**Hand-over: valved bubbler, after the visit to a thin-film research centre**

They feed vapour of air-sensitive metal-organic liquids to deposition chambers. They need a small vessel with a hand valve on its gas inlet and one on its outlet. It is filled in a glovebox, shut, carried to the tool and coupled up. Carrier gas then bubbles through the liquid and takes vapour away. The liquid burns in air and attacks rubber.

- **Volume and cost:** 100 a year; works cost under €800 each.
- **Charge:** 35 mL, with at least 50 mL to the brim. Gas enters at least 10 mm under a fresh surface and at least 15 mm above the floor, where solids settle.
- **Filling joint:** standard CF40, since they stock the gaskets. Flanges 69 to 70 mm across, 12.7 thick; six 6.7 holes on 58.7; recess 48.3; knife edge 41.9 across, 0.65 under the face; copper gasket 48.15 x 37 x 2.
- **Leaks:** under 1e-9 mbar L/s in total. They spray helium from outside.
- **Tool lines:** 1/4 inch (6.35 mm) tube. The line carries the two-ferrule fitting body; we bring tube, nut and ferrules.
- **Room:** the vessel stands in a bath well 45 mm wide and 40 deep. The cabinet allows 145 mm height from the well's floor, 145 width and 80 depth, with the valves open or shut.
- **Mass:** under 1.25 kg empty; it is handled in gloves.
- **Pressure and heat:** full vacuum to 2 bar absolute; use from -20 to 150 °C, bake at 200 °C.
- **Flow:** 10 to 500 sccm of argon or nitrogen. No passage may have less area than a 2.5 mm bore.
- **Valves:** open within two turns, last 20,000 cycles, and take a hard 2.5 N m twist at either end, hot, without damage.

We are a small vacuum-hardware machine shop. Our lathe has no face-grooving tool.

The designer's answer:

## What the liquid and the cabinet decide

Air must stay out through 20,000 cycles of two moving valves, without rubber. That is the hard part. Pressure is mild: 2 bar in a 38 mm cup stresses its wall by about 0.2 x 18.2 / 1.65 = 2 MPa.

The heavy load is the hand. On a greased 14 x 1 thread with friction 0.12, the lead, the thread flanks and the stem's pivot together act as a lever of about 1.22 mm. So 2.5 N m gives 2,040 N on the seat, and 1 N m gives about 820 N. The valve must take the first and seal with 700 N, which leaves something for a drier thread.

## A cup for 35 mL

The cup is 38.1 mm outside and 34.8 inside, and slips into the 45 mm well. With 59 mm from floor to flange recess it holds 56 mL. A 35 mL charge stands 36.8 mm deep. The lowest bolt heads are 44.4 mm above the underside, clear of the 40 mm well.

The dip tube ends 21.9 mm above the floor, 14.9 under a fresh surface. The bubble hangs below the tube's mouth, so I leave about a tube's width above the 15 mm limit.

## Where two valves fit

| Choice | Taken | Alternative | Why it loses |
|---|---|---|---|
| Cup | Flange and tube, welded | One piece from 70 mm bar | Needs about 1.9 kg of bar against 0.9, so about 1 kg more to cut away |
| Valve position | Back to back, stems level | Stems upright over the ports | Ports 9.5 wide inside a 34.8 opening sit at most 25.3 apart; two 35 mm handles collide |
| Valve to lid | Welded in | Coupled by tube fittings | Another 22 mm stub makes 162 mm, over the 145 limit, and adds joints that can leak |
| Stem seal | Metal bellows | Packing | Rubber is excluded, and any packing is a sliding seal to air |

Back to back, the two valves are the same part turned round, but for their line tubes. Their ports are 19.2 mm apart, and the flange bolts straddle the stems.

Coupled backwards, gas would drive liquid into the line, and the arrow engraved on the lid only warns of it. So the outlet's line tube stands 10 mm higher than the inlet's. With the tool's two fittings fixed to each other at matching heights, a vessel turned round meets the low fitting with its tall tube, and its short tube then ends 20 mm below the high one.

## Keeping air out of a moving stem

A 316L bellows, 10.3 mm outside and 6.8 inside, joins the stem to a ring welded in the valve body. It is 24 mm long with the valve shut and 25.5 open. I count on 24 folds, so each takes 0.06 mm. It must not be twisted, so the stem has a hexagon that slides in a hexagonal guide.

Each seat faces the vessel, so a shut valve keeps the liquid out of its bellows. The price is a dead leg on the line side, of more than 1 mL, which must be purged before uncoupling.

## A seat for a hard hand

The orifice is 4 mm. A hardened cone of 44° half-angle meets a 45° seat and seals first at the orifice's edge. Under a hard twist it beds on the whole seat, out to 6.2 mm: 2,040 N / 17.6 mm² = 116 MPa. I take 130 MPa as the yield of 316L at 150 °C, so the seat cannot be much narrower.

The handle turns a bronze nut on the bonnet's thread, and a bronze plug in that nut pushes the stem. The thrust passes only through bronze and stainless, which grow nearly alike when hot. The aluminium handle carries torque alone. In stainless the two handles would add about 75 g, half of the mass in hand.

On opening, the bellows pushes the stem out. If the seat sticks, or under vacuum, two half rings in a groove pull it after 0.3 mm of play. After 1.5 mm of lift the stem's collar meets the bonnet's inner shoulder. The handle stops at 1.8 turns, which protects the bellows.

## Pieces and processes at 100 a year

| Piece | Material | Process | What that asks of the shape |
|---|---|---|---|
| Cup flange, lid | 304L | Turned, drilled and milled; knife edge ground | Without a face-grooving tool, both knife flanks are open to a wheel |
| Cup tube | 304L | Turned and bored from bar | Floor and wall in one; no seam under liquid |
| Valve body | 316L | Milled from square bar, seat lapped | Seat and ring recess cut from one side |
| Bonnet | 316L | Turned, hexagon broached | Threads kept away from the weld |
| Stem | 316L, cold drawn | Turned, hexagon milled | Thin lip for the bellows weld |
| Stem tip | 17-4PH | Turned, hardened, ground | Vented socket |
| Weld ring | 316L | Turned | 0.8 mm rim, welded right through |
| Bellows | 316L | Formed from thin tube | 2 mm cuff at each end |
| Drive nut, handle plug | Bronze CuAl10 | Turned | Relief at the ends of the nut's threads |
| Handle | Aluminium 6061-T6 | Turned, anodised | Masked bore |
| Keepers | 304L | Laser-cut from 2 mm sheet | Flat half rings |

The cost aim also keeps the cup and lid in 304L, with 316L for the valves.

**Bought:** copper gasket, 6.35 mm drawn tube cut to length, tube nuts and ferrules, filler rod, and M6 x 35 bolts with nuts and washers in 316.

## Welding from the inside outward

1. Weld the bellows to stem and ring, then press on the tip. At 7 mm it cannot pass the ring's 6 mm bore.
2. Weld the line tube into the body. Set in the stem group, weld the ring's rim, then fit and weld the bonnet.
3. Weld both valves into the lid from its underside, the one with the taller tube at the arrow's point. Their feet stand 3 mm proud, which parts this weld from the dip tube's. Tie the two bodies with a bead and weld in the dip tube.
4. Press the drive nuts into the handles and screw them on, greased. Lay in the keepers and screw in the plugs. Fit tube nuts and ferrules.
5. Weld the cup into its flange from inside, above the liquid. After filling, lay in the gasket and bolt on the lid.

## Check against the brief

| Target | Verdict |
|---|---|
| Works cost under €800 | Not costed: shop hours and bought prices must be added up before release. Served by the two-piece cup, one valve design used twice, 304L and bought tube parts |
| 35 mL charge, 50 mL to brim | Met: 56 mL |
| Gas 10 mm under surface, 15 above floor | Met: 14.9 and 21.9 mm |
| CF40 joint | Met: flanges 69.3 and 69.5; each knife bites 0.35 mm |
| Helium from outside | Gasket met: two slots lead to its rim. Not shown for the bellows, shut in behind greased threads: it needs a test hole through the bonnet's waist, which isn't in the model yet |
| Leak under 1e-9 mbar L/s | To be tested on every unit |
| 1/4 inch lines | Met: 6.35 mm tubes, 7/16-20 nuts |
| Well 45 x 40 | Met: 38.1 wide, 44.4 clear |
| 145 high, 145 wide, 80 deep | Met: 140.4; 125.2 shut and 128.8 open; 70.7 over the washers |
| Under 1.25 kg | Met: about 1.1 kg |
| Vacuum to 2 bar | Cup met: its floor bears 1.24 x 0.2 x (17.4 / 2.5)² = 12 MPa, and hot 304L takes over 100; bellows to be tested |
| -20 to 150 °C, bake 200 °C | To be tested |
| 10 to 500 sccm, 2.5 mm bore | Area met: the tightest passage is a 3.2 mm hole, 8.0 mm². Bubbling over the flow range to be tested |
| Two turns | Met: 1.8 |
| 20,000 cycles | To be tested, once the bellows' wall is set and its fold stress worked out |
| 2.5 N m, hot | To be tested: the seat bears 116 against 130 MPa, and a thread friction under about 0.105 would use up that margin; the seat must then be wider. Still to be worked out: the pivot's 2,040 / 9.6 = 212 MPa on the bronze plug, and the keepers' pull at the open end |

**Weak spots, all still open:**
- Keeping gas off the settled solids means that the last 21 mL of each charge is not bubbled. It only evaporates into gas passing above, so the dose will drift. A dip tube down to the 15 mm limit would leave 14 mL; the centre must say what drift it can take.
- The taller outlet tube is no guard where the tool's lines hang loose: there a vessel can still be coupled backwards, gas drives liquid into the line, and only the arrow warns of it. Before first use, the tool's two fittings must be fixed to one bracket, the outlet's 10 mm higher.
- The valves are welded shut, so a damaged seat scraps the whole head. If the centre, when asked, won't bear that, the seat must become replaceable.

design.py (build123d, millimetres) builds the pieces and their assembly, and ends with product, the parts list, where each made piece names the folder of its shop programs. Its other words: bodies: what moves as one, the first standing still; joins: how the copies of a body hold; joints: a tree, each at 0 in the pose drawn; holds_by: the pair that keeps a setting, or hand, or load; stops: copies that meet at the end of a range; followers: pushed along until they touch; springs: their two ends; order: each copy with the way it comes from, and how far; show: about six seconds of the product at work; yearly: how many are made in a year; spec: the ratings, loads, sizes and flows of such a product; fills: oil, gas, sand, potting or vacuum in a vessel, not drawn.

FILE: design.py
"""Valved liquid precursor bubbler: a CF40 cup under a lid with two bellows valves and a dip tube."""
from math import radians, tan

from build123d import *


# CF40 knife-edge flange
FLANGE_T = 12.7
BOLT_CIRCLE, BOLT_HOLE, BOLTS = 58.7, 6.7, 6
RECESS_D, FLOOR_DEPTH = 48.3, 1.2
KNIFE_D, KNIFE_DEPTH, KNIFE_SLOPE, KNIFE_BACK = 41.9, 0.65, 20, 70  # both flanks are ground, not turned
KNIFE_FOOT_D = KNIFE_D - 2 * (FLOOR_DEPTH - KNIFE_DEPTH) / tan(radians(KNIFE_BACK))
RECESS_DEPTH = KNIFE_DEPTH + (RECESS_D - KNIFE_D) / 2 * tan(radians(KNIFE_SLOPE))
RIM_CHAMFER, EDGE = 0.6, 0.3

# Cup
CUP_FLANGE_D, CUP_H = 69.3, 62.7
CUP_D, CUP_BORE = 38.1, 34.8
CUP_SOCKET_D, CUP_SOCKET_DEPTH = 38.2, 7.9
CUP_TUBE_L = CUP_H - FLANGE_T + CUP_SOCKET_DEPTH
BOTTOM_T, BOTTOM_FILLET = 2.5, 1  # one piece with the wall, so that no seam lies under the liquid
SLOT_W, SLOT_L, SLOT_DEPTH, SLOT_ANGLE = 1.5, 12, 2.4, -60  # helium leak-test slots

# CF40 copper gasket, spread a little by the knife edges
GASKET_D, GASKET_BORE, GASKET_T = 48.2, 37, 2

# Lid
LID_D = 69.5
LID_GROOVE_W, LID_GROOVE_DEPTH = 0.8, 0.3
LID_PORT_D = 9.6
ARROW_Y, ARROW_L, ARROW_BARB, ARROW_W, ARROW_DEPTH = 16, 16, 3, 1.5, 0.3  # points from the inlet to the outlet

# 1/4 x 0.035 inch drawn tube, which comes cut to length and faced
TUBE_D = 6.35
TUBE_BORE = 4.57
LINE_TUBE_L, OUTLET_RISE, DIP_TUBE_L = 26.5, 10, 41  # the outlet's tube is longer by its rise, against coupling backwards
SOCKET_D, SOCKET_DEPTH, SOCKET_GAP = 6.5, 6, 1.5  # takes any ASTM A269 tube, drawn back from the floor for welding

# Valve body: the stem lies along x, the ports along z
BLOCK_W, BLOCK_H, BLOCK_GAP = 19, 22, 0.2
BOSS_D, BOSS_L, BOSS_TIP_D, BOSS_CONE = 9.5, 10, 7.2, 30
BOSS_CONE_L = (BOSS_D - BOSS_TIP_D) / 2 / tan(radians(BOSS_CONE))
PAD_D, PAD_H = 12, 1  # stands the block off the lid
BEAD_W, BEAD_H, BEAD_L = 4, 0.6, 11  # the weld that ties the two blocks
FOOT_PROUD = 3  # under the lid, to part the foot's weld from the dip tube's
FOOT_L = FLANGE_T - FLOOR_DEPTH + FOOT_PROUD
RING_SEAT_D, RING_SEAT_DEPTH, RING_T = 15.5, 2, 0.8  # the ring's rim is welded right through, clear of the bonnet
CHAMBER_D, CHAMBER_DEPTH = 14.8, 4.5
ORIFICE_D, ORIFICE_DEPTH, SEAT_D = 4, 11.5, 6.2  # a 90 degree seat, wide enough for a hand's full torque
PORT_D, CROSS_D, CROSS_Z = 4, 3.2, 5.7

# Tip, bellows and stem, measured from the body's face with the valve shut
STROKE = 1.5
TIP_D, TIP_L, NOSE_D, TIP_CONE = 7, 4.7, 3.2, 44  # a degree sharper than the seat: it seals at the orifice's edge
TIP_SOCKET, TIP_PRESS, VENT_D = 2.5, 0.02, 1  # the socket is ground to H6 and the stem's end to h6
BELLOWS_D, BELLOWS_BORE, BELLOWS_L, CUFF_L = 10.3, 6.8, 24, 2  # the length includes a cuff at each end
WELD_LIP, LIP_REACH = 0.4, 1.5  # ring and stem each centre a cuff on a thin lip, welded short of the first fold
BONNET_BORE, GUIDE_AF, PLAY = 10.8, 7, 0.1  # the hexagonal guide keeps the stem from turning
SPIGOT_L, HOLLOW_D, HOLLOW_DEPTH = 1.5, 8.6, 2.7
STEM_D, COLLAR_T, KEY_D, KEY_L = 4.5, 1.5, 8, 6.5
PIN_D, PIN_END, GROOVE_D, GROOVE_W = 6.4, 1.7, 4.4, 2.5
PIVOT_D, PIVOT_L = 3.5, 0.5  # so small that the plug's drag stays under the seat's hold
KEEPER_D, KEEPER_BORE, KEEPER_T, KEEPER_SPLIT, KEEPER_PLAY = 10, 4.6, 2, 0.4, 0.3
RING_D, RING_TOP, SPIGOT_D = RING_SEAT_D - PLAY, RING_T - RING_SEAT_DEPTH, BONNET_BORE - PLAY
RING_BORE, COLLAR_D = BELLOWS_BORE - 2 * WELD_LIP, BONNET_BORE - PLAY
SEAT_Z = -CHAMBER_DEPTH - (SEAT_D - ORIFICE_D) / 2
TIP_Z = SEAT_Z - (ORIFICE_D - NOSE_D) / 2 / tan(radians(TIP_CONE))
CONE_L = (TIP_D - NOSE_D) / 2 / tan(radians(TIP_CONE))
VENT_Z = TIP_L - TIP_SOCKET + VENT_D / 2
STEM_Z = TIP_Z + TIP_L - TIP_SOCKET
COLLAR_Z = SPIGOT_L + BELLOWS_L
LIP_Z, KEY_Z = COLLAR_Z - LIP_REACH, COLLAR_Z + COLLAR_T

# Bonnet
BONNET_L, BONNET_DEPTH = 33, KEY_Z + STROKE
ROOT_D, ROOT_LAND, ROOT_L, NECK_D = 18.5, 0.6, 2.6, 14.6
PITCH = 1
PANEL_THREAD, PANEL_FROM, PANEL_TO = 16, 5, 13
WAIST_D, DRIVE_THREAD, DRIVE_FROM = 13.8, 14, 17  # self-locking; eight turns or more stay engaged

# Handle, drive nut and plug; the thrust passes through bronze and stainless only, which grow alike when hot
HANDLE_Z, HANDLE_H = 21, 22.5
HUB_D, HUB_L, HUB_FILLET = 22.2, 13.5, 1.5
GRIP_D, GRIP_W, CROWN_D = 35, 7.5, 26
HANDLE_BORE, LIP_D, LIP_T = 19, 14.6, 1
PRESS, BAND_FROM, BAND_TO = 0.03, 10.5, 15.5  # the nut grips by a knurled band between its two threads
DRIVE_NUT_DEPTH, DRIVE_NUT_FLOOR = 12, 2
RELIEF, RELIEF_W, PIN_HOLE = 0.4, 2, PIN_D + 0.2
PLUG_THREAD, SPANNER_HOLE, SPANNER_SPAN, SPANNER_DEPTH = 16, 2, 11, 2  # unscrewed, it frees keepers and handle
SKIRT_D, SKIRT_BORE, SKIRT_L, POCKET_D = 14, KEEPER_D + 0.4, 2.5, 7  # shuts the keepers in
DRIVE_NUT_D, DRIVE_NUT_Z, DRIVE_NUT_L = HANDLE_BORE - PLAY, HANDLE_Z + LIP_T, HANDLE_H - LIP_T
PLUG_L = DRIVE_NUT_L - DRIVE_NUT_DEPTH - DRIVE_NUT_FLOOR
KEEPER_Z = DRIVE_NUT_Z + DRIVE_NUT_DEPTH + DRIVE_NUT_FLOOR
GROOVE_Z = KEEPER_Z + KEEPER_T + KEEPER_PLAY - GROOVE_W
PIVOT_Z = GROOVE_Z + GROOVE_W + PIN_END
STEM_END = PIVOT_Z + PIVOT_L

# 1/4 inch two-ferrule tube fitting, nut 7/16-20 UNF; uncoupled, the nut slides down onto its boss
NUT_AF, NUT_L, NUT_COLLAR_D, NUT_COLLAR_L = 14.3, 12.7, 13.2, 2.8
NUT_THREAD, NUT_PITCH, NUT_DEPTH, NUT_BORE = 11.11, 1.27, 10.2, 6.5
FERRULE_D, FERRULE_NOSE_D, FRONT_L, BACK_L, TUBE_NOSE = 9.2, 6.9, 4.8, 2.3, 5.3

# M6 x 35 flange bolts, A4-80, tightened to 9 N m with anti-seize
BOLT_D, BOLT_L, BOLT_AF, HEAD_H, BOLT_NUT_H = 6, 35, 10, 4, 5.2
WASHER_D, WASHER_BORE, WASHER_T = 12, 6.4, 1.6

# Places in the product
PORT_X = (BLOCK_W + BLOCK_GAP) / 2
FACE_X = PORT_X + BLOCK_W / 2
LID_TOP = CUP_H + FLANGE_T
VALVE_Z = LID_TOP + PAD_H + BLOCK_H / 2
BOSS_TOP = VALVE_Z + BLOCK_H / 2 + BOSS_L
LINE_Z = BOSS_TOP - SOCKET_DEPTH + SOCKET_GAP
LINE_TOP = LINE_Z + LINE_TUBE_L
DIP_END = LID_TOP - FOOT_L + SOCKET_DEPTH - SOCKET_GAP - DIP_TUBE_L
FERRULE_Z = LINE_TOP - TUBE_NOSE - FRONT_L
NUT_TRAVEL = FERRULE_Z - BACK_L - (NUT_L - NUT_DEPTH) - BOSS_TOP

UP = (Align.CENTER, Align.CENTER, Align.MIN)
DOWN = (Align.CENTER, Align.CENTER, Align.MAX)
bolt_places = PolarLocations(BOLT_CIRCLE / 2, BOLTS, start_angle=90).locations


def turned(*outline):
    """A solid of revolution about z, from (diameter, z) corners."""
    with BuildPart(mode=Mode.PRIVATE) as part:
        with BuildSketch(Plane.XZ):
            Polygon(*[(d / 2, z) for d, z in outline], align=None)
        revolve(axis=Axis.Z)
    return part.part


def sleeve(outside, bore, length):
    with BuildPart(mode=Mode.PRIVATE) as part:
        with BuildSketch():
            Circle(outside / 2)
            Circle(bore / 2, mode=Mode.SUBTRACT)
        extrude(amount=length)
    return part.part


def hexagon(across_flats, height):
    """A hexagon with its corners turned off at 30 degrees."""
    corners, drop = across_flats * 1.2, across_flats * 0.1 * tan(radians(30))
    with BuildPart(mode=Mode.PRIVATE) as part:
        with BuildSketch():
            RegularPolygon(across_flats / 2, 6, major_radius=False)
        extrude(amount=height)
        add(turned((0, 0), (across_flats, 0), (corners, drop), (corners, height - drop), (across_flats, height), (0, height)),
            mode=Mode.INTERSECT)
    return part.part


KNIFE = [(RECESS_D, -RECESS_DEPTH), (KNIFE_D, -KNIFE_DEPTH), (KNIFE_FOOT_D, -FLOOR_DEPTH)]


def cf40_blank(outside):
    """A blank CF40 flange, its sealing face up at z = 0."""
    with BuildPart(mode=Mode.PRIVATE) as flange:
        Cylinder(outside / 2, FLANGE_T, align=DOWN)
        chamfer(flange.edges().filter_by(GeomType.CIRCLE), RIM_CHAMFER)
        add(turned((0, 0), (RECESS_D, 0), *KNIFE, (0, -FLOOR_DEPTH)), mode=Mode.SUBTRACT)
        with Locations(Plane.XY, Plane.XY.offset(-FLANGE_T).rotated((180, 0, 0))), Locations(*bolt_places):
            CounterSinkHole(BOLT_HOLE / 2, BOLT_HOLE / 2 + EDGE, FLANGE_T / 2, 90)
    return flange.part


def make_cup_flange():
    with BuildPart() as flange:
        add(cf40_blank(CUP_FLANGE_D))
        Hole(CUP_BORE / 2)
        with Locations((0, 0, -FLANGE_T)):
            Cylinder(CUP_SOCKET_D / 2, CUP_SOCKET_DEPTH, align=UP, mode=Mode.SUBTRACT)
        with BuildSketch():
            with PolarLocations((RECESS_D + SLOT_L) / 2, 2, start_angle=SLOT_ANGLE):
                SlotCenterToCenter(SLOT_L, SLOT_W)
        extrude(amount=-SLOT_DEPTH, mode=Mode.SUBTRACT)
    return flange.part


def make_cup_tube():
    with BuildPart() as tube:
        Cylinder(CUP_D / 2, CUP_TUBE_L, align=UP)
        chamfer(tube.edges().sort_by(Axis.Z)[0], EDGE)
        with Locations((0, 0, CUP_TUBE_L)):
            Hole(CUP_BORE / 2, CUP_TUBE_L - BOTTOM_T)
        fillet(tube.edges().filter_by_position(Axis.Z, BOTTOM_T, BOTTOM_T), BOTTOM_FILLET)
    return tube.part


def make_gasket():
    """The gasket as the bolts leave it, with the imprint of both knife edges."""
    knife = turned(*KNIFE)
    with BuildPart() as gasket:
        with Locations((0, 0, -GASKET_T / 2)):
            add(sleeve(GASKET_D, GASKET_BORE, GASKET_T))
        add([knife, mirror(knife, Plane.XY, mode=Mode.PRIVATE)], mode=Mode.SUBTRACT)
    return gasket.part


ARROW_POINT = (ARROW_L / 2, ARROW_Y)
ARROW_ENDS = [(-ARROW_L / 2, ARROW_Y), *[(ARROW_L / 2 - ARROW_BARB, ARROW_Y + side * ARROW_BARB) for side in (-1, 1)]]


def make_lid():
    with BuildPart() as lid:
        add(cf40_blank(LID_D))
        with Locations((0, 0, -(FLANGE_T + LID_GROOVE_W) / 2)):
            add(sleeve(LID_D + 1, LID_D - 2 * LID_GROOVE_DEPTH, LID_GROOVE_W), mode=Mode.SUBTRACT)
        with Locations((-PORT_X, 0), (PORT_X, 0)):
            Hole(LID_PORT_D / 2)
        with BuildSketch(Plane((0, 0, -FLANGE_T), x_dir=(1, 0, 0), z_dir=(0, 0, -1))):
            for end in ARROW_ENDS:
                SlotCenterPoint((Vector(end) + Vector(ARROW_POINT)) / 2, end, ARROW_W)
        extrude(amount=-ARROW_DEPTH, mode=Mode.SUBTRACT)
    return lid.part


def make_valve_body():
    top, under = BLOCK_H / 2 + BOSS_L, -BLOCK_H / 2 - PAD_H
    face = Plane.YZ.offset(BLOCK_W / 2)
    with BuildPart() as body:
        Box(BLOCK_W, BLOCK_W, BLOCK_H)
        chamfer(body.edges().filter_by(Axis.Z), EDGE)
        add(turned((0, top), (BOSS_TIP_D, top), (BOSS_D, top - BOSS_CONE_L), (BOSS_D, 0), (PAD_D, 0), (PAD_D, under),
                   (BOSS_D, under), (BOSS_D, under - FOOT_L), (0, under - FOOT_L)))
        with Locations((0, 0, top)):  # line port, down to the cross hole
            CounterBoreHole(PORT_D / 2, SOCKET_D / 2, SOCKET_DEPTH, top - CROSS_Z + CROSS_D / 2)
        with Locations(Location((0, 0, under - FOOT_L), (180, 0, 0))):  # vessel port, up to the room under the seat
            CounterBoreHole(PORT_D / 2, SOCKET_D / 2, SOCKET_DEPTH, FOOT_L - under)
        with Locations(face):
            CounterBoreHole(CHAMBER_D / 2, RING_SEAT_D / 2, RING_SEAT_DEPTH, CHAMBER_DEPTH)
        with Locations(face.offset(-CHAMBER_DEPTH)):
            CounterSinkHole(ORIFICE_D / 2, SEAT_D / 2, ORIFICE_DEPTH - CHAMBER_DEPTH, 90)
        with Locations(face), Locations((0, CROSS_Z)):
            Hole(CROSS_D / 2, BLOCK_W / 2)
    return body.part


def make_tie_weld():
    """The bead over the seam between the blocks: up one side, across the top and down the other."""
    with BuildPart() as bead:
        with BuildSketch(Plane.XZ), Locations((0, BEAD_W - BEAD_L / 2)):
            SlotOverall(BEAD_L + 2 * BEAD_W, BEAD_W, rotation=90)
        extrude(amount=BLOCK_W / 2 + BEAD_H, both=True)
        split(bisect_by=Plane.XY.offset(BEAD_H), keep=Keep.BOTTOM)
        fillet(bead.faces().sort_by(Axis.Z)[-1].edges() + bead.faces().filter_by(Axis.Y).edges(), 2 * BEAD_H)
        Box(BLOCK_W, BLOCK_W, BLOCK_H, align=DOWN, mode=Mode.SUBTRACT)
    return bead.part


def make_inlet_tube():
    return sleeve(TUBE_D, TUBE_BORE, LINE_TUBE_L)


def make_outlet_tube():
    return sleeve(TUBE_D, TUBE_BORE, LINE_TUBE_L + OUTLET_RISE)


def make_dip_tube():
    return sleeve(TUBE_D, TUBE_BORE, DIP_TUBE_L)


RING = [(BELLOWS_BORE, SPIGOT_L + LIP_REACH), (BELLOWS_BORE, SPIGOT_L), (SPIGOT_D, SPIGOT_L), (SPIGOT_D, RING_TOP), (RING_D, RING_TOP),
        (RING_D, -RING_SEAT_DEPTH)]


def make_weld_ring():
    with BuildPart() as ring:
        add(turned((0, -RING_SEAT_DEPTH), (0, SPIGOT_L + LIP_REACH), *RING))
        with Locations(Location((0, 0, -RING_SEAT_DEPTH), (180, 0, 0))):
            CounterBoreHole(RING_BORE / 2, HOLLOW_D / 2, HOLLOW_DEPTH)
    return ring.part


def make_bellows():
    return sleeve(BELLOWS_D, BELLOWS_BORE, BELLOWS_L)  # folds and cuffs are drawn as their envelope


def make_stem_tip():
    with BuildPart() as tip:
        add(turned((0, 0), (NOSE_D, 0), (TIP_D, CONE_L), (TIP_D, TIP_L), (0, TIP_L)))
        chamfer(tip.edges().sort_by(Axis.Z)[-1], EDGE)
        with Locations((0, 0, TIP_L)):
            Hole((STEM_D - TIP_PRESS) / 2, TIP_SOCKET)
        with BuildSketch(Plane.YZ), Locations((0, VENT_Z)):  # vents the socket
            Circle(VENT_D / 2)
        extrude(amount=TIP_D, mode=Mode.SUBTRACT)
    return tip.part


def make_stem():
    with BuildPart() as stem:
        add(turned((0, STEM_Z), (STEM_D - 2 * EDGE, STEM_Z), (STEM_D, STEM_Z + EDGE), (STEM_D, COLLAR_Z), (COLLAR_D, COLLAR_Z),
                   (COLLAR_D, KEY_Z - EDGE), (COLLAR_D - 2 * EDGE, KEY_Z), (PIN_D, KEY_Z), (PIN_D, PIVOT_Z - EDGE),
                   (PIN_D - 2 * EDGE, PIVOT_Z), (PIVOT_D, PIVOT_Z), (PIVOT_D, STEM_END), (0, STEM_END)))
        with Locations((0, 0, LIP_Z)):
            Cylinder(BELLOWS_BORE / 2, WELD_LIP, align=UP)
        with BuildSketch(Plane.XY.offset(KEY_Z)):
            RegularPolygon((GUIDE_AF - PLAY) / 2, 6, major_radius=False)
        extrude(amount=KEY_L)
        with Locations((0, 0, GROOVE_Z)):
            add(sleeve(KEY_D, GROOVE_D, GROOVE_W), mode=Mode.SUBTRACT)
    return stem.part


BONNET = [(DRIVE_THREAD - 1.4, BONNET_L), (DRIVE_THREAD, BONNET_L - 0.7), (DRIVE_THREAD, DRIVE_FROM), (WAIST_D, DRIVE_FROM - 0.3),
          (WAIST_D, PANEL_TO), (NECK_D, PANEL_TO), (PANEL_THREAD, PANEL_TO - 0.7), (PANEL_THREAD, PANEL_FROM + 1),
          (NECK_D, PANEL_FROM - 0.2), (NECK_D, ROOT_L), (ROOT_D, ROOT_LAND), (ROOT_D, 0)]


def make_bonnet():
    with BuildPart() as bonnet:
        add(turned((0, 0), (0, BONNET_L), *BONNET))
        Cylinder(BONNET_BORE / 2, BONNET_DEPTH, align=UP, mode=Mode.SUBTRACT)
        with BuildSketch():
            RegularPolygon(GUIDE_AF / 2, 6, major_radius=False)
        extrude(amount=BONNET_L, mode=Mode.SUBTRACT)
    return bonnet.part


DRIVE_NUT = [(DRIVE_NUT_D - 2 * EDGE, 0), (DRIVE_NUT_D, EDGE), (DRIVE_NUT_D, BAND_FROM - EDGE), (HANDLE_BORE + PRESS, BAND_FROM),
             (HANDLE_BORE + PRESS, BAND_TO), (DRIVE_NUT_D, BAND_TO + EDGE), (DRIVE_NUT_D, DRIVE_NUT_L)]


def make_drive_nut():
    with BuildPart() as nut:
        add(turned((0, DRIVE_NUT_L), (0, 0), *DRIVE_NUT))
        Hole(PIN_HOLE / 2)
        for mouth, d, depth in ((Pos(0, 0, 0), DRIVE_THREAD, DRIVE_NUT_DEPTH), (Location((0, 0, DRIVE_NUT_L), (180, 0, 0)), PLUG_THREAD, PLUG_L)):
            with Locations(mouth), Locations((0, 0, depth)):
                Cylinder(d / 2, depth, align=DOWN, mode=Mode.SUBTRACT)
                Cylinder((d + RELIEF) / 2, RELIEF_W, align=DOWN, mode=Mode.SUBTRACT)
    return nut.part


def make_handle():
    """The grip's rim is knurled on the lathe and drawn plain."""
    c, grip_top = RIM_CHAMFER, HUB_L + GRIP_W
    with BuildPart() as handle:
        add(turned((0, 0), (HUB_D - 2 * c, 0), (HUB_D, c), (HUB_D, HUB_L), (GRIP_D - 2 * c, HUB_L), (GRIP_D, HUB_L + c),
                   (GRIP_D, grip_top - c), (GRIP_D - 2 * c, grip_top), (CROWN_D, HANDLE_H), (0, HANDLE_H)))
        root = handle.edges().filter_by(GeomType.CIRCLE).filter_by_position(Axis.Z, HUB_L, HUB_L).sort_by(SortBy.RADIUS)[0]
        fillet(root, HUB_FILLET)
        with Locations((0, 0, HANDLE_H)):
            CounterSinkHole(HANDLE_BORE / 2, HANDLE_BORE / 2 + EDGE, DRIVE_NUT_L, 90)
            Hole(LIP_D / 2)
    return handle.part


PLUG = [(SKIRT_D, -PLUG_L), (SKIRT_D, SKIRT_L - PLUG_L), (PLUG_THREAD, SKIRT_L - PLUG_L + PITCH), (PLUG_THREAD, 0)]


def make_plug():
    """The floor of its pocket pushes the stem's pivot."""
    with BuildPart() as plug:
        add(turned((0, 0), (0, -PLUG_L), *PLUG))
        with Locations(Location((0, 0, -PLUG_L), (180, 0, 0))):
            CounterBoreHole(POCKET_D / 2, SKIRT_BORE / 2, SKIRT_L, STEM_END - KEEPER_Z)
        chamfer(plug.faces().sort_by(Axis.Z)[0].inner_wires()[0].edges(), RIM_CHAMFER)
        with PolarLocations(SPANNER_SPAN / 2, 2):
            Hole(SPANNER_HOLE / 2, SPANNER_DEPTH)
    return plug.part


def make_keeper():
    """Half of the split ring by which the handle pulls the stem open."""
    with BuildPart() as keeper:
        add(sleeve(KEEPER_D, KEEPER_BORE, KEEPER_T))
        split(bisect_by=Plane.YZ.offset(KEEPER_SPLIT / 2))
    return keeper.part


def make_tube_nut():
    with BuildPart() as nut:
        Cylinder(NUT_COLLAR_D / 2, NUT_COLLAR_L, align=UP)
        fillet(nut.edges().sort_by(Axis.Z)[0], RIM_CHAMFER)
        with Locations((0, 0, NUT_COLLAR_L)):
            add(hexagon(NUT_AF, NUT_L - NUT_COLLAR_L))
        with Locations((0, 0, NUT_L)):
            CounterBoreHole(NUT_BORE / 2, NUT_THREAD / 2, NUT_DEPTH)
    return nut.part


def make_front_ferrule():
    return turned((TUBE_D, 0), (FERRULE_D, 0), (FERRULE_D, 0.8), (FERRULE_NOSE_D, FRONT_L), (TUBE_D, FRONT_L))


def make_back_ferrule():
    return sleeve(FERRULE_D, TUBE_D, BACK_L)  # without its nose


def make_bolt():
    with BuildPart() as bolt:
        add(hexagon(BOLT_AF, HEAD_H))
        Cylinder(BOLT_D / 2, BOLT_L, align=DOWN)
        chamfer(bolt.edges().sort_by(Axis.Z)[0], 0.6)
    return bolt.part


def make_nut():
    with BuildPart() as nut:
        add(hexagon(BOLT_AF, BOLT_NUT_H))
        Hole(BOLT_D / 2)
    return nut.part


def make_washer():
    return sleeve(WASHER_D, WASHER_BORE, WASHER_T)


if __name__ == "__main__":
    valves = [Rot(0, 0, turn) * Pos(PORT_X, 0, VALVE_Z) for turn in (180, 0)]  # inlet, outlet
    faces = [valve * Pos(BLOCK_W / 2, 0, 0) * Rot(0, 90, 0) for valve in valves]
    ports = [Pos(-PORT_X, 0, 0), Pos(PORT_X, 0, 0)]
    raised = [Pos(-PORT_X, 0, 0), Pos(PORT_X, 0, OUTLET_RISE)]  # for the ferrules
    body, ring, bellows, stem, bonnet = make_valve_body(), make_weld_ring(), make_bellows(), make_stem(), make_bonnet()
    tip, drive_nut, handle, keeper, plug = make_stem_tip(), make_drive_nut(), make_handle(), make_keeper(), make_plug()
    tube_nut, front, back = make_tube_nut(), make_front_ferrule(), make_back_ferrule()
    bolt, nut, washer = make_bolt(), make_nut(), make_washer()
    head_z = CUP_H - FLANGE_T - WASHER_T
    assembly = Compound(children=[
        Pos(0, 0, CUP_H) * make_cup_flange(),  # Cup flange-1
        Pos(0, 0, 0) * make_cup_tube(),  # Cup tube-1
        Pos(0, 0, CUP_H) * make_gasket(),  # Gasket-1
        Pos(0, 0, CUP_H) * Rot(180, 0, 0) * make_lid(),  # Lid-1
        Pos(-PORT_X, 0, DIP_END) * make_dip_tube(),  # Dip tube-1
        *[valve * body for valve in valves],  # Valve body
        Pos(0, 0, VALVE_Z + BLOCK_H / 2) * make_tie_weld(),  # Tie weld-1
        *[face * ring for face in faces],  # Weld ring
        *[face * Pos(0, 0, SPIGOT_L) * bellows for face in faces],  # Bellows
        *[face * stem for face in faces],  # Stem
        *[face * Pos(0, 0, TIP_Z) * tip for face in faces],  # Stem tip
        *[face * bonnet for face in faces],  # Bonnet
        *[face * Pos(0, 0, DRIVE_NUT_Z) * drive_nut for face in faces],  # Drive nut
        *[face * Pos(0, 0, HANDLE_Z) * handle for face in faces],  # Handle
        *[face * Pos(0, 0, KEEPER_Z) * Rot(0, 0, turn) * keeper for turn in (0, 180) for face in faces],  # Keeper
        *[face * Pos(0, 0, HANDLE_Z + HANDLE_H) * plug for face in faces],  # Handle plug
        Pos(-PORT_X, 0, LINE_Z) * make_inlet_tube(),  # Inlet tube-1
        Pos(PORT_X, 0, LINE_Z) * make_outlet_tube(),  # Outlet tube-1
        *[port * Pos(0, 0, BOSS_TOP) * tube_nut for port in ports],  # Tube nut
        *[port * Pos(0, 0, FERRULE_Z - BACK_L) * back for port in raised],  # Back ferrule
        *[port * Pos(0, 0, FERRULE_Z) * front for port in raised],  # Front ferrule
        *[place * Pos(0, 0, z) * washer for z in (head_z, LID_TOP) for place in bolt_places],  # Washer
        *[place * Pos(0, 0, head_z) * Rot(180, 0, 0) * bolt for place in bolt_places],  # Bolt
        *[place * Pos(0, 0, LID_TOP + WASHER_T) * nut for place in bolt_places],  # Nut
    ])

SS304, SS316, SS174, BRONZE = "stainless steel 304L", "stainless steel 316L", "stainless steel 17-4PH", "bronze CuAl10"
DRAWN_TUBE = "seamless instrument tube 1/4 x 0.035 inch, ASTM A269, bright annealed"
OPEN = round(360 * (STROKE + KEEPER_PLAY) / PITCH)
ABOVE, BELOW = [0, 0, 1], [0, 0, -1]
SIDES = [("inlet", 1, -1), ("outlet", 2, 1)]  # name, copy, way along x
RISE = {"inlet": 0, "outlet": OUTLET_RISE}
LINE_TUBES = ["Inlet tube-1", "Outlet tube-1"]
ROUND = range(1, BOLTS + 1)
WETTED = ["Cup flange-1", "Cup tube-1", "Gasket-1", "Lid-1", "Dip tube-1", *LINE_TUBES,
          *[f"{piece}-{n}" for piece in ("Valve body", "Weld ring", "Bellows", "Stem", "Stem tip") for n in (1, 2)]]


def thread(male, d, start, end, pitch=PITCH):
    return {"male": male, "d": d, "pitch": pitch, "from": [0, 0, start], "to": [0, 0, end]}


def put(copies, way, travel):
    return {"put": copies, "from": way, "travel": travel}


def valve_steps(name, n, s):
    """One valve is welded up from the inside outward; its handle is built beside it."""
    return [
        {"group": f"{name} stem", "steps": [
            {"put": [f"Stem-{n}"]}, put([f"Bellows-{n}"], [-s, 0, 0], 30), put([f"Weld ring-{n}"], [-s, 0, 0], 15),
            put([f"Stem tip-{n}"], [-s, 0, 0], 5)]},
        {"group": f"{name} valve", "steps": [
            {"put": [f"Valve body-{n}"]}, put([LINE_TUBES[n - 1]], ABOVE, 10),
            put([f"@{name} stem"], [s, 0, 0], 15), put([f"Bonnet-{n}"], [s, 0, 0], 45)]},
        {"group": f"{name} handle", "steps": [{"put": [f"Handle-{n}"]}, put([f"Drive nut-{n}"], [s, 0, 0], 25)]}]


def trim_steps(name, n, s):
    """After the last weld, threads, guide, keepers and pivot get PFPE grease (250 C), and the handle is screwed on."""
    return [
        put([f"@{name} handle"], [s, 0, 0], 20),
        {"put": [f"Keeper-{n}"], "path": [[0, 0, -2.3], [s * 15, 0, 0]]}, {"put": [f"Keeper-{n + 2}"], "path": [[0, 0, 2.3], [s * 15, 0, 0]]},
        put([f"Handle plug-{n}"], [s, 0, 0], 10), put([f"Tube nut-{n}"], ABOVE, 35),
        put([f"Back ferrule-{n}"], ABOVE, 15), put([f"Front ferrule-{n}"], ABOVE, 15)]


product = {
    "name": "Valved liquid precursor bubbler",
    "yearly": 100,
    "pieces": {
        "Cup flange": {"folder": "cup_flange", "material": SS304, "finish": "#a0937a stainless steel"},
        "Cup tube": {"folder": "cup_tube", "material": SS304, "finish": "#625c5a stainless steel"},
        "Gasket": {"bought": "CF40 copper gasket", "material": "copper OFHC", "finish": "copper"},
        "Lid": {"folder": "lid", "material": SS304, "finish": "stainless steel"},
        "Dip tube": {"bought": f"{DRAWN_TUBE}, {DIP_TUBE_L} long", "material": SS316, "finish": "stainless steel"},
        "Inlet tube": {"bought": f"{DRAWN_TUBE}, {LINE_TUBE_L} long", "material": SS316, "finish": "stainless steel"},
        "Outlet tube": {"bought": f"{DRAWN_TUBE}, {LINE_TUBE_L + OUTLET_RISE} long", "material": SS316, "finish": "stainless steel"},
        "Tie weld": {"bought": "TIG filler rod ER316L, as laid", "material": SS316, "finish": "stainless steel"},
        "Valve body": {"folder": "valve_body", "material": SS316, "finish": "stainless steel"},
        "Weld ring": {"folder": "weld_ring", "material": SS316, "finish": "stainless steel"},
        "Bellows": {"folder": "bellows", "material": SS316, "finish": "stainless steel"},
        "Stem": {"folder": "stem", "material": SS316, "finish": "stainless steel"},  # cold-drawn bar, yield 310 MPa
        "Stem tip": {"folder": "stem_tip", "material": SS174, "finish": "stainless steel"},
        "Bonnet": {"folder": "bonnet", "material": SS316, "finish": "stainless steel",
                   "threads": [thread(True, DRIVE_THREAD, DRIVE_FROM, BONNET_L), thread(True, PANEL_THREAD, PANEL_FROM, PANEL_TO)]},
        "Drive nut": {"folder": "drive_nut", "material": BRONZE, "finish": "bronze",
                      "threads": [thread(False, DRIVE_THREAD, 0, DRIVE_NUT_DEPTH - RELIEF_W),
                                  thread(False, PLUG_THREAD, DRIVE_NUT_L - PLUG_L + RELIEF_W, DRIVE_NUT_L)]},
        "Handle": {"folder": "handle", "material": "aluminium 6061-T6", "finish": "#0f6b35 anodised aluminium"},
        "Handle plug": {"folder": "handle_plug", "material": BRONZE, "finish": "bronze",
                        "threads": [thread(True, PLUG_THREAD, SKIRT_L - PLUG_L, 0)]},
        "Keeper": {"folder": "keeper", "material": SS304, "finish": "stainless steel"},
        "Tube nut": {"bought": "tube fitting nut 1/4 inch, 7/16-20 UNF", "material": "stainless steel 316", "finish": "stainless steel",
                     "threads": [thread(False, NUT_THREAD, NUT_L - NUT_DEPTH, NUT_L, NUT_PITCH)]},
        "Front ferrule": {"bought": "tube fitting front ferrule 1/4 inch", "material": "stainless steel 316", "finish": "stainless steel"},
        "Back ferrule": {"bought": "tube fitting back ferrule 1/4 inch", "material": "stainless steel 316", "finish": "stainless steel"},
        "Bolt": {"bought": "ISO4017 M6x35", "material": "stainless steel 316", "finish": "stainless steel"},
        "Nut": {"bought": "ISO4032 M6", "material": "stainless steel 316", "finish": "stainless steel"},
        "Washer": {"bought": "ISO7089 M6", "material": "stainless steel 316", "finish": "stainless steel"},
    },
    "bodies": {
        "vessel": ["Cup flange-1"],
        # the keepers lie loose on the drive nut, shut in by the plug, and need not turn with it
        **{f"{name} handle": [f"Handle-{n}", f"Drive nut-{n}", f"Handle plug-{n}", f"Keeper-{n}", f"Keeper-{n + 2}"] for name, n, s in SIDES},
        **{f"{name} stem": [f"Stem-{n}", f"Stem tip-{n}"] for name, n, s in SIDES},
        **{f"{name} nut": [f"Tube nut-{n}"] for name, n, s in SIDES},
    },
    "joins": [
        ["Cup tube-1", "Cup flange-1", "weld"], ["Dip tube-1", "Valve body-1", "weld"], ["Valve body-1", "Valve body-2", "weld"],
        *[[f"Valve body-{n}", other, "weld"] for n in (1, 2) for other in ("Lid-1", "Tie weld-1")],
        *[[f"{a}-{n}", f"{b}-{n}", how] for n in (1, 2) for a, b, how in [
            ("Weld ring", "Valve body", "weld"), ("Bellows", "Weld ring", "weld"),
            ("Bonnet", "Valve body", "weld"), ("Stem tip", "Stem", "press"), ("Drive nut", "Handle", "press")]],
        *[join for n, tube in enumerate(LINE_TUBES, 1) for join in [
            [tube, f"Valve body-{n}", "weld"], [f"Front ferrule-{n}", tube, "crimp"], [f"Back ferrule-{n}", tube, "crimp"]]],
    ],
    "joints": [joint for name, n, s in SIDES for joint in [
        {"name": name, "type": "screw", "on": "vessel", "moves": f"{name} handle", "at": [s * FACE_X, 0, VALVE_Z],
         "axis": [s, 0, 0], "pitch": PITCH, "range": [0, OPEN]},
        {"name": f"{name} lift", "type": "slide", "on": "vessel", "moves": f"{name} stem", "at": [s * FACE_X, 0, VALVE_Z],
         "axis": [s, 0, 0], "range": [0, STROKE]},
        # the nut also spins freely, and in use is screwed to the line's fitting at the top of its travel
        {"name": f"{name} nut", "type": "slide", "on": "vessel", "moves": f"{name} nut", "at": [s * PORT_X, 0, BOSS_TOP],
         "axis": ABOVE, "range": [0, NUT_TRAVEL + RISE[name]], "holds_by": "hand"}]],
    "stops": [stop for name, n, s in SIDES for stop in [
        {"joint": name, "at": OPEN, "between": [f"Keeper-{n}", f"Stem-{n}"]},
        {"joint": f"{name} lift", "at": 0, "between": [f"Stem tip-{n}", f"Valve body-{n}"]},
        {"joint": f"{name} lift", "at": STROKE, "between": [f"Stem-{n}", f"Bonnet-{n}"]},
        {"joint": f"{name} nut", "at": 0, "between": [f"Tube nut-{n}", f"Valve body-{n}"]},
        {"joint": f"{name} nut", "at": NUT_TRAVEL + RISE[name], "between": [f"Tube nut-{n}", f"Back ferrule-{n}"]}]],
    # the bellows keeps the stem against the plug; under vacuum, or if it sticks, the keepers pull it after their play
    "followers": [{"joint": f"{name} lift", "between": [f"Stem-{n}", f"Handle plug-{n}"], "toward": 1} for name, n, s in SIDES],
    "springs": [{"copy": f"Bellows-{n}", "from": ["vessel", [s * (FACE_X + SPIGOT_L), 0, VALVE_Z]],
                 "to": [f"{name} stem", [s * (FACE_X + COLLAR_Z), 0, VALVE_Z]]} for name, n, s in SIDES],
    "order": [
        *[step for side in SIDES for step in valve_steps(*side)],
        {"group": "head", "steps": [
            {"put": ["Lid-1"]}, put(["@inlet valve"], ABOVE, 20), put(["@outlet valve"], ABOVE, 70),
            put(["Tie weld-1"], ABOVE, 55), put(["Dip tube-1"], BELOW, 10),
            *[step for side in SIDES for step in trim_steps(*side)]]},
        {"put": ["Cup flange-1"]}, put(["Cup tube-1"], BELOW, 15), put(["Gasket-1"], ABOVE, 10), put(["@head"], ABOVE, 50),
        put([f"Washer-{n}" for n in ROUND], BELOW, 10), put([f"Bolt-{n}" for n in ROUND], BELOW, 40),
        put([f"Washer-{n + BOLTS}" for n in ROUND], ABOVE, 10), put([f"Nut-{n}" for n in ROUND], ABOVE, 10),
    ],
    "show": [{"move": {"inlet nut": NUT_TRAVEL, "outlet nut": NUT_TRAVEL + OUTLET_RISE}, "seconds": 0.8},
             {"move": {"outlet": OPEN}, "seconds": 1.4}, {"move": {"inlet": OPEN}, "seconds": 1.4},
             {"move": {"inlet": 0}, "seconds": 1.2}, {"move": {"outlet": 0}, "seconds": 1.2}],
    "fills": [{"in": "Cup tube-1", "of": "nitrogen", "litres": 0.056}],  # delivered dry; takes 35 mL, and the last 21 evaporate unbubbled
    "spec": {
        "mates": [["Cup flange-1", "CF40 flange", [0, 0, CUP_H], ABOVE], ["Lid-1", "CF40 flange", [0, 0, CUP_H], BELOW],
                  ["Gasket-1", "CF40 gasket"], *[[tube, "tube 6.35"] for tube in LINE_TUBES]],
        "vacuum": WETTED, "wetted": WETTED,
        "meets": ["organometallic precursor", "argon", "nitrogen"],
        "mbar": 1e-6, "bar": 2, "bake_c": 200, "range_c": [-20, 150], "grams": 1100,
        "loads": [{"in": "Cup tube-1", "bar": 2}, *[{"joint": name, "newton_metres": 2.5} for name, n, s in SIDES]],
        "work": [{"drive": name, "by": "hand", "out": f"{name} lift", "travel": STROKE, "newtons": 700} for name, n, s in SIDES],
        "flows": [{"of": "argon", "bar": 2, "in": [-PORT_X, 0, LINE_TOP - 1], "out": [PORT_X, 0, LINE_TOP + OUTLET_RISE - 1], "bore": 3,
                   "open": {"inlet": OPEN, "outlet": OPEN}, "shut": {"inlet": 0, "outlet": 0}}],
    },
}
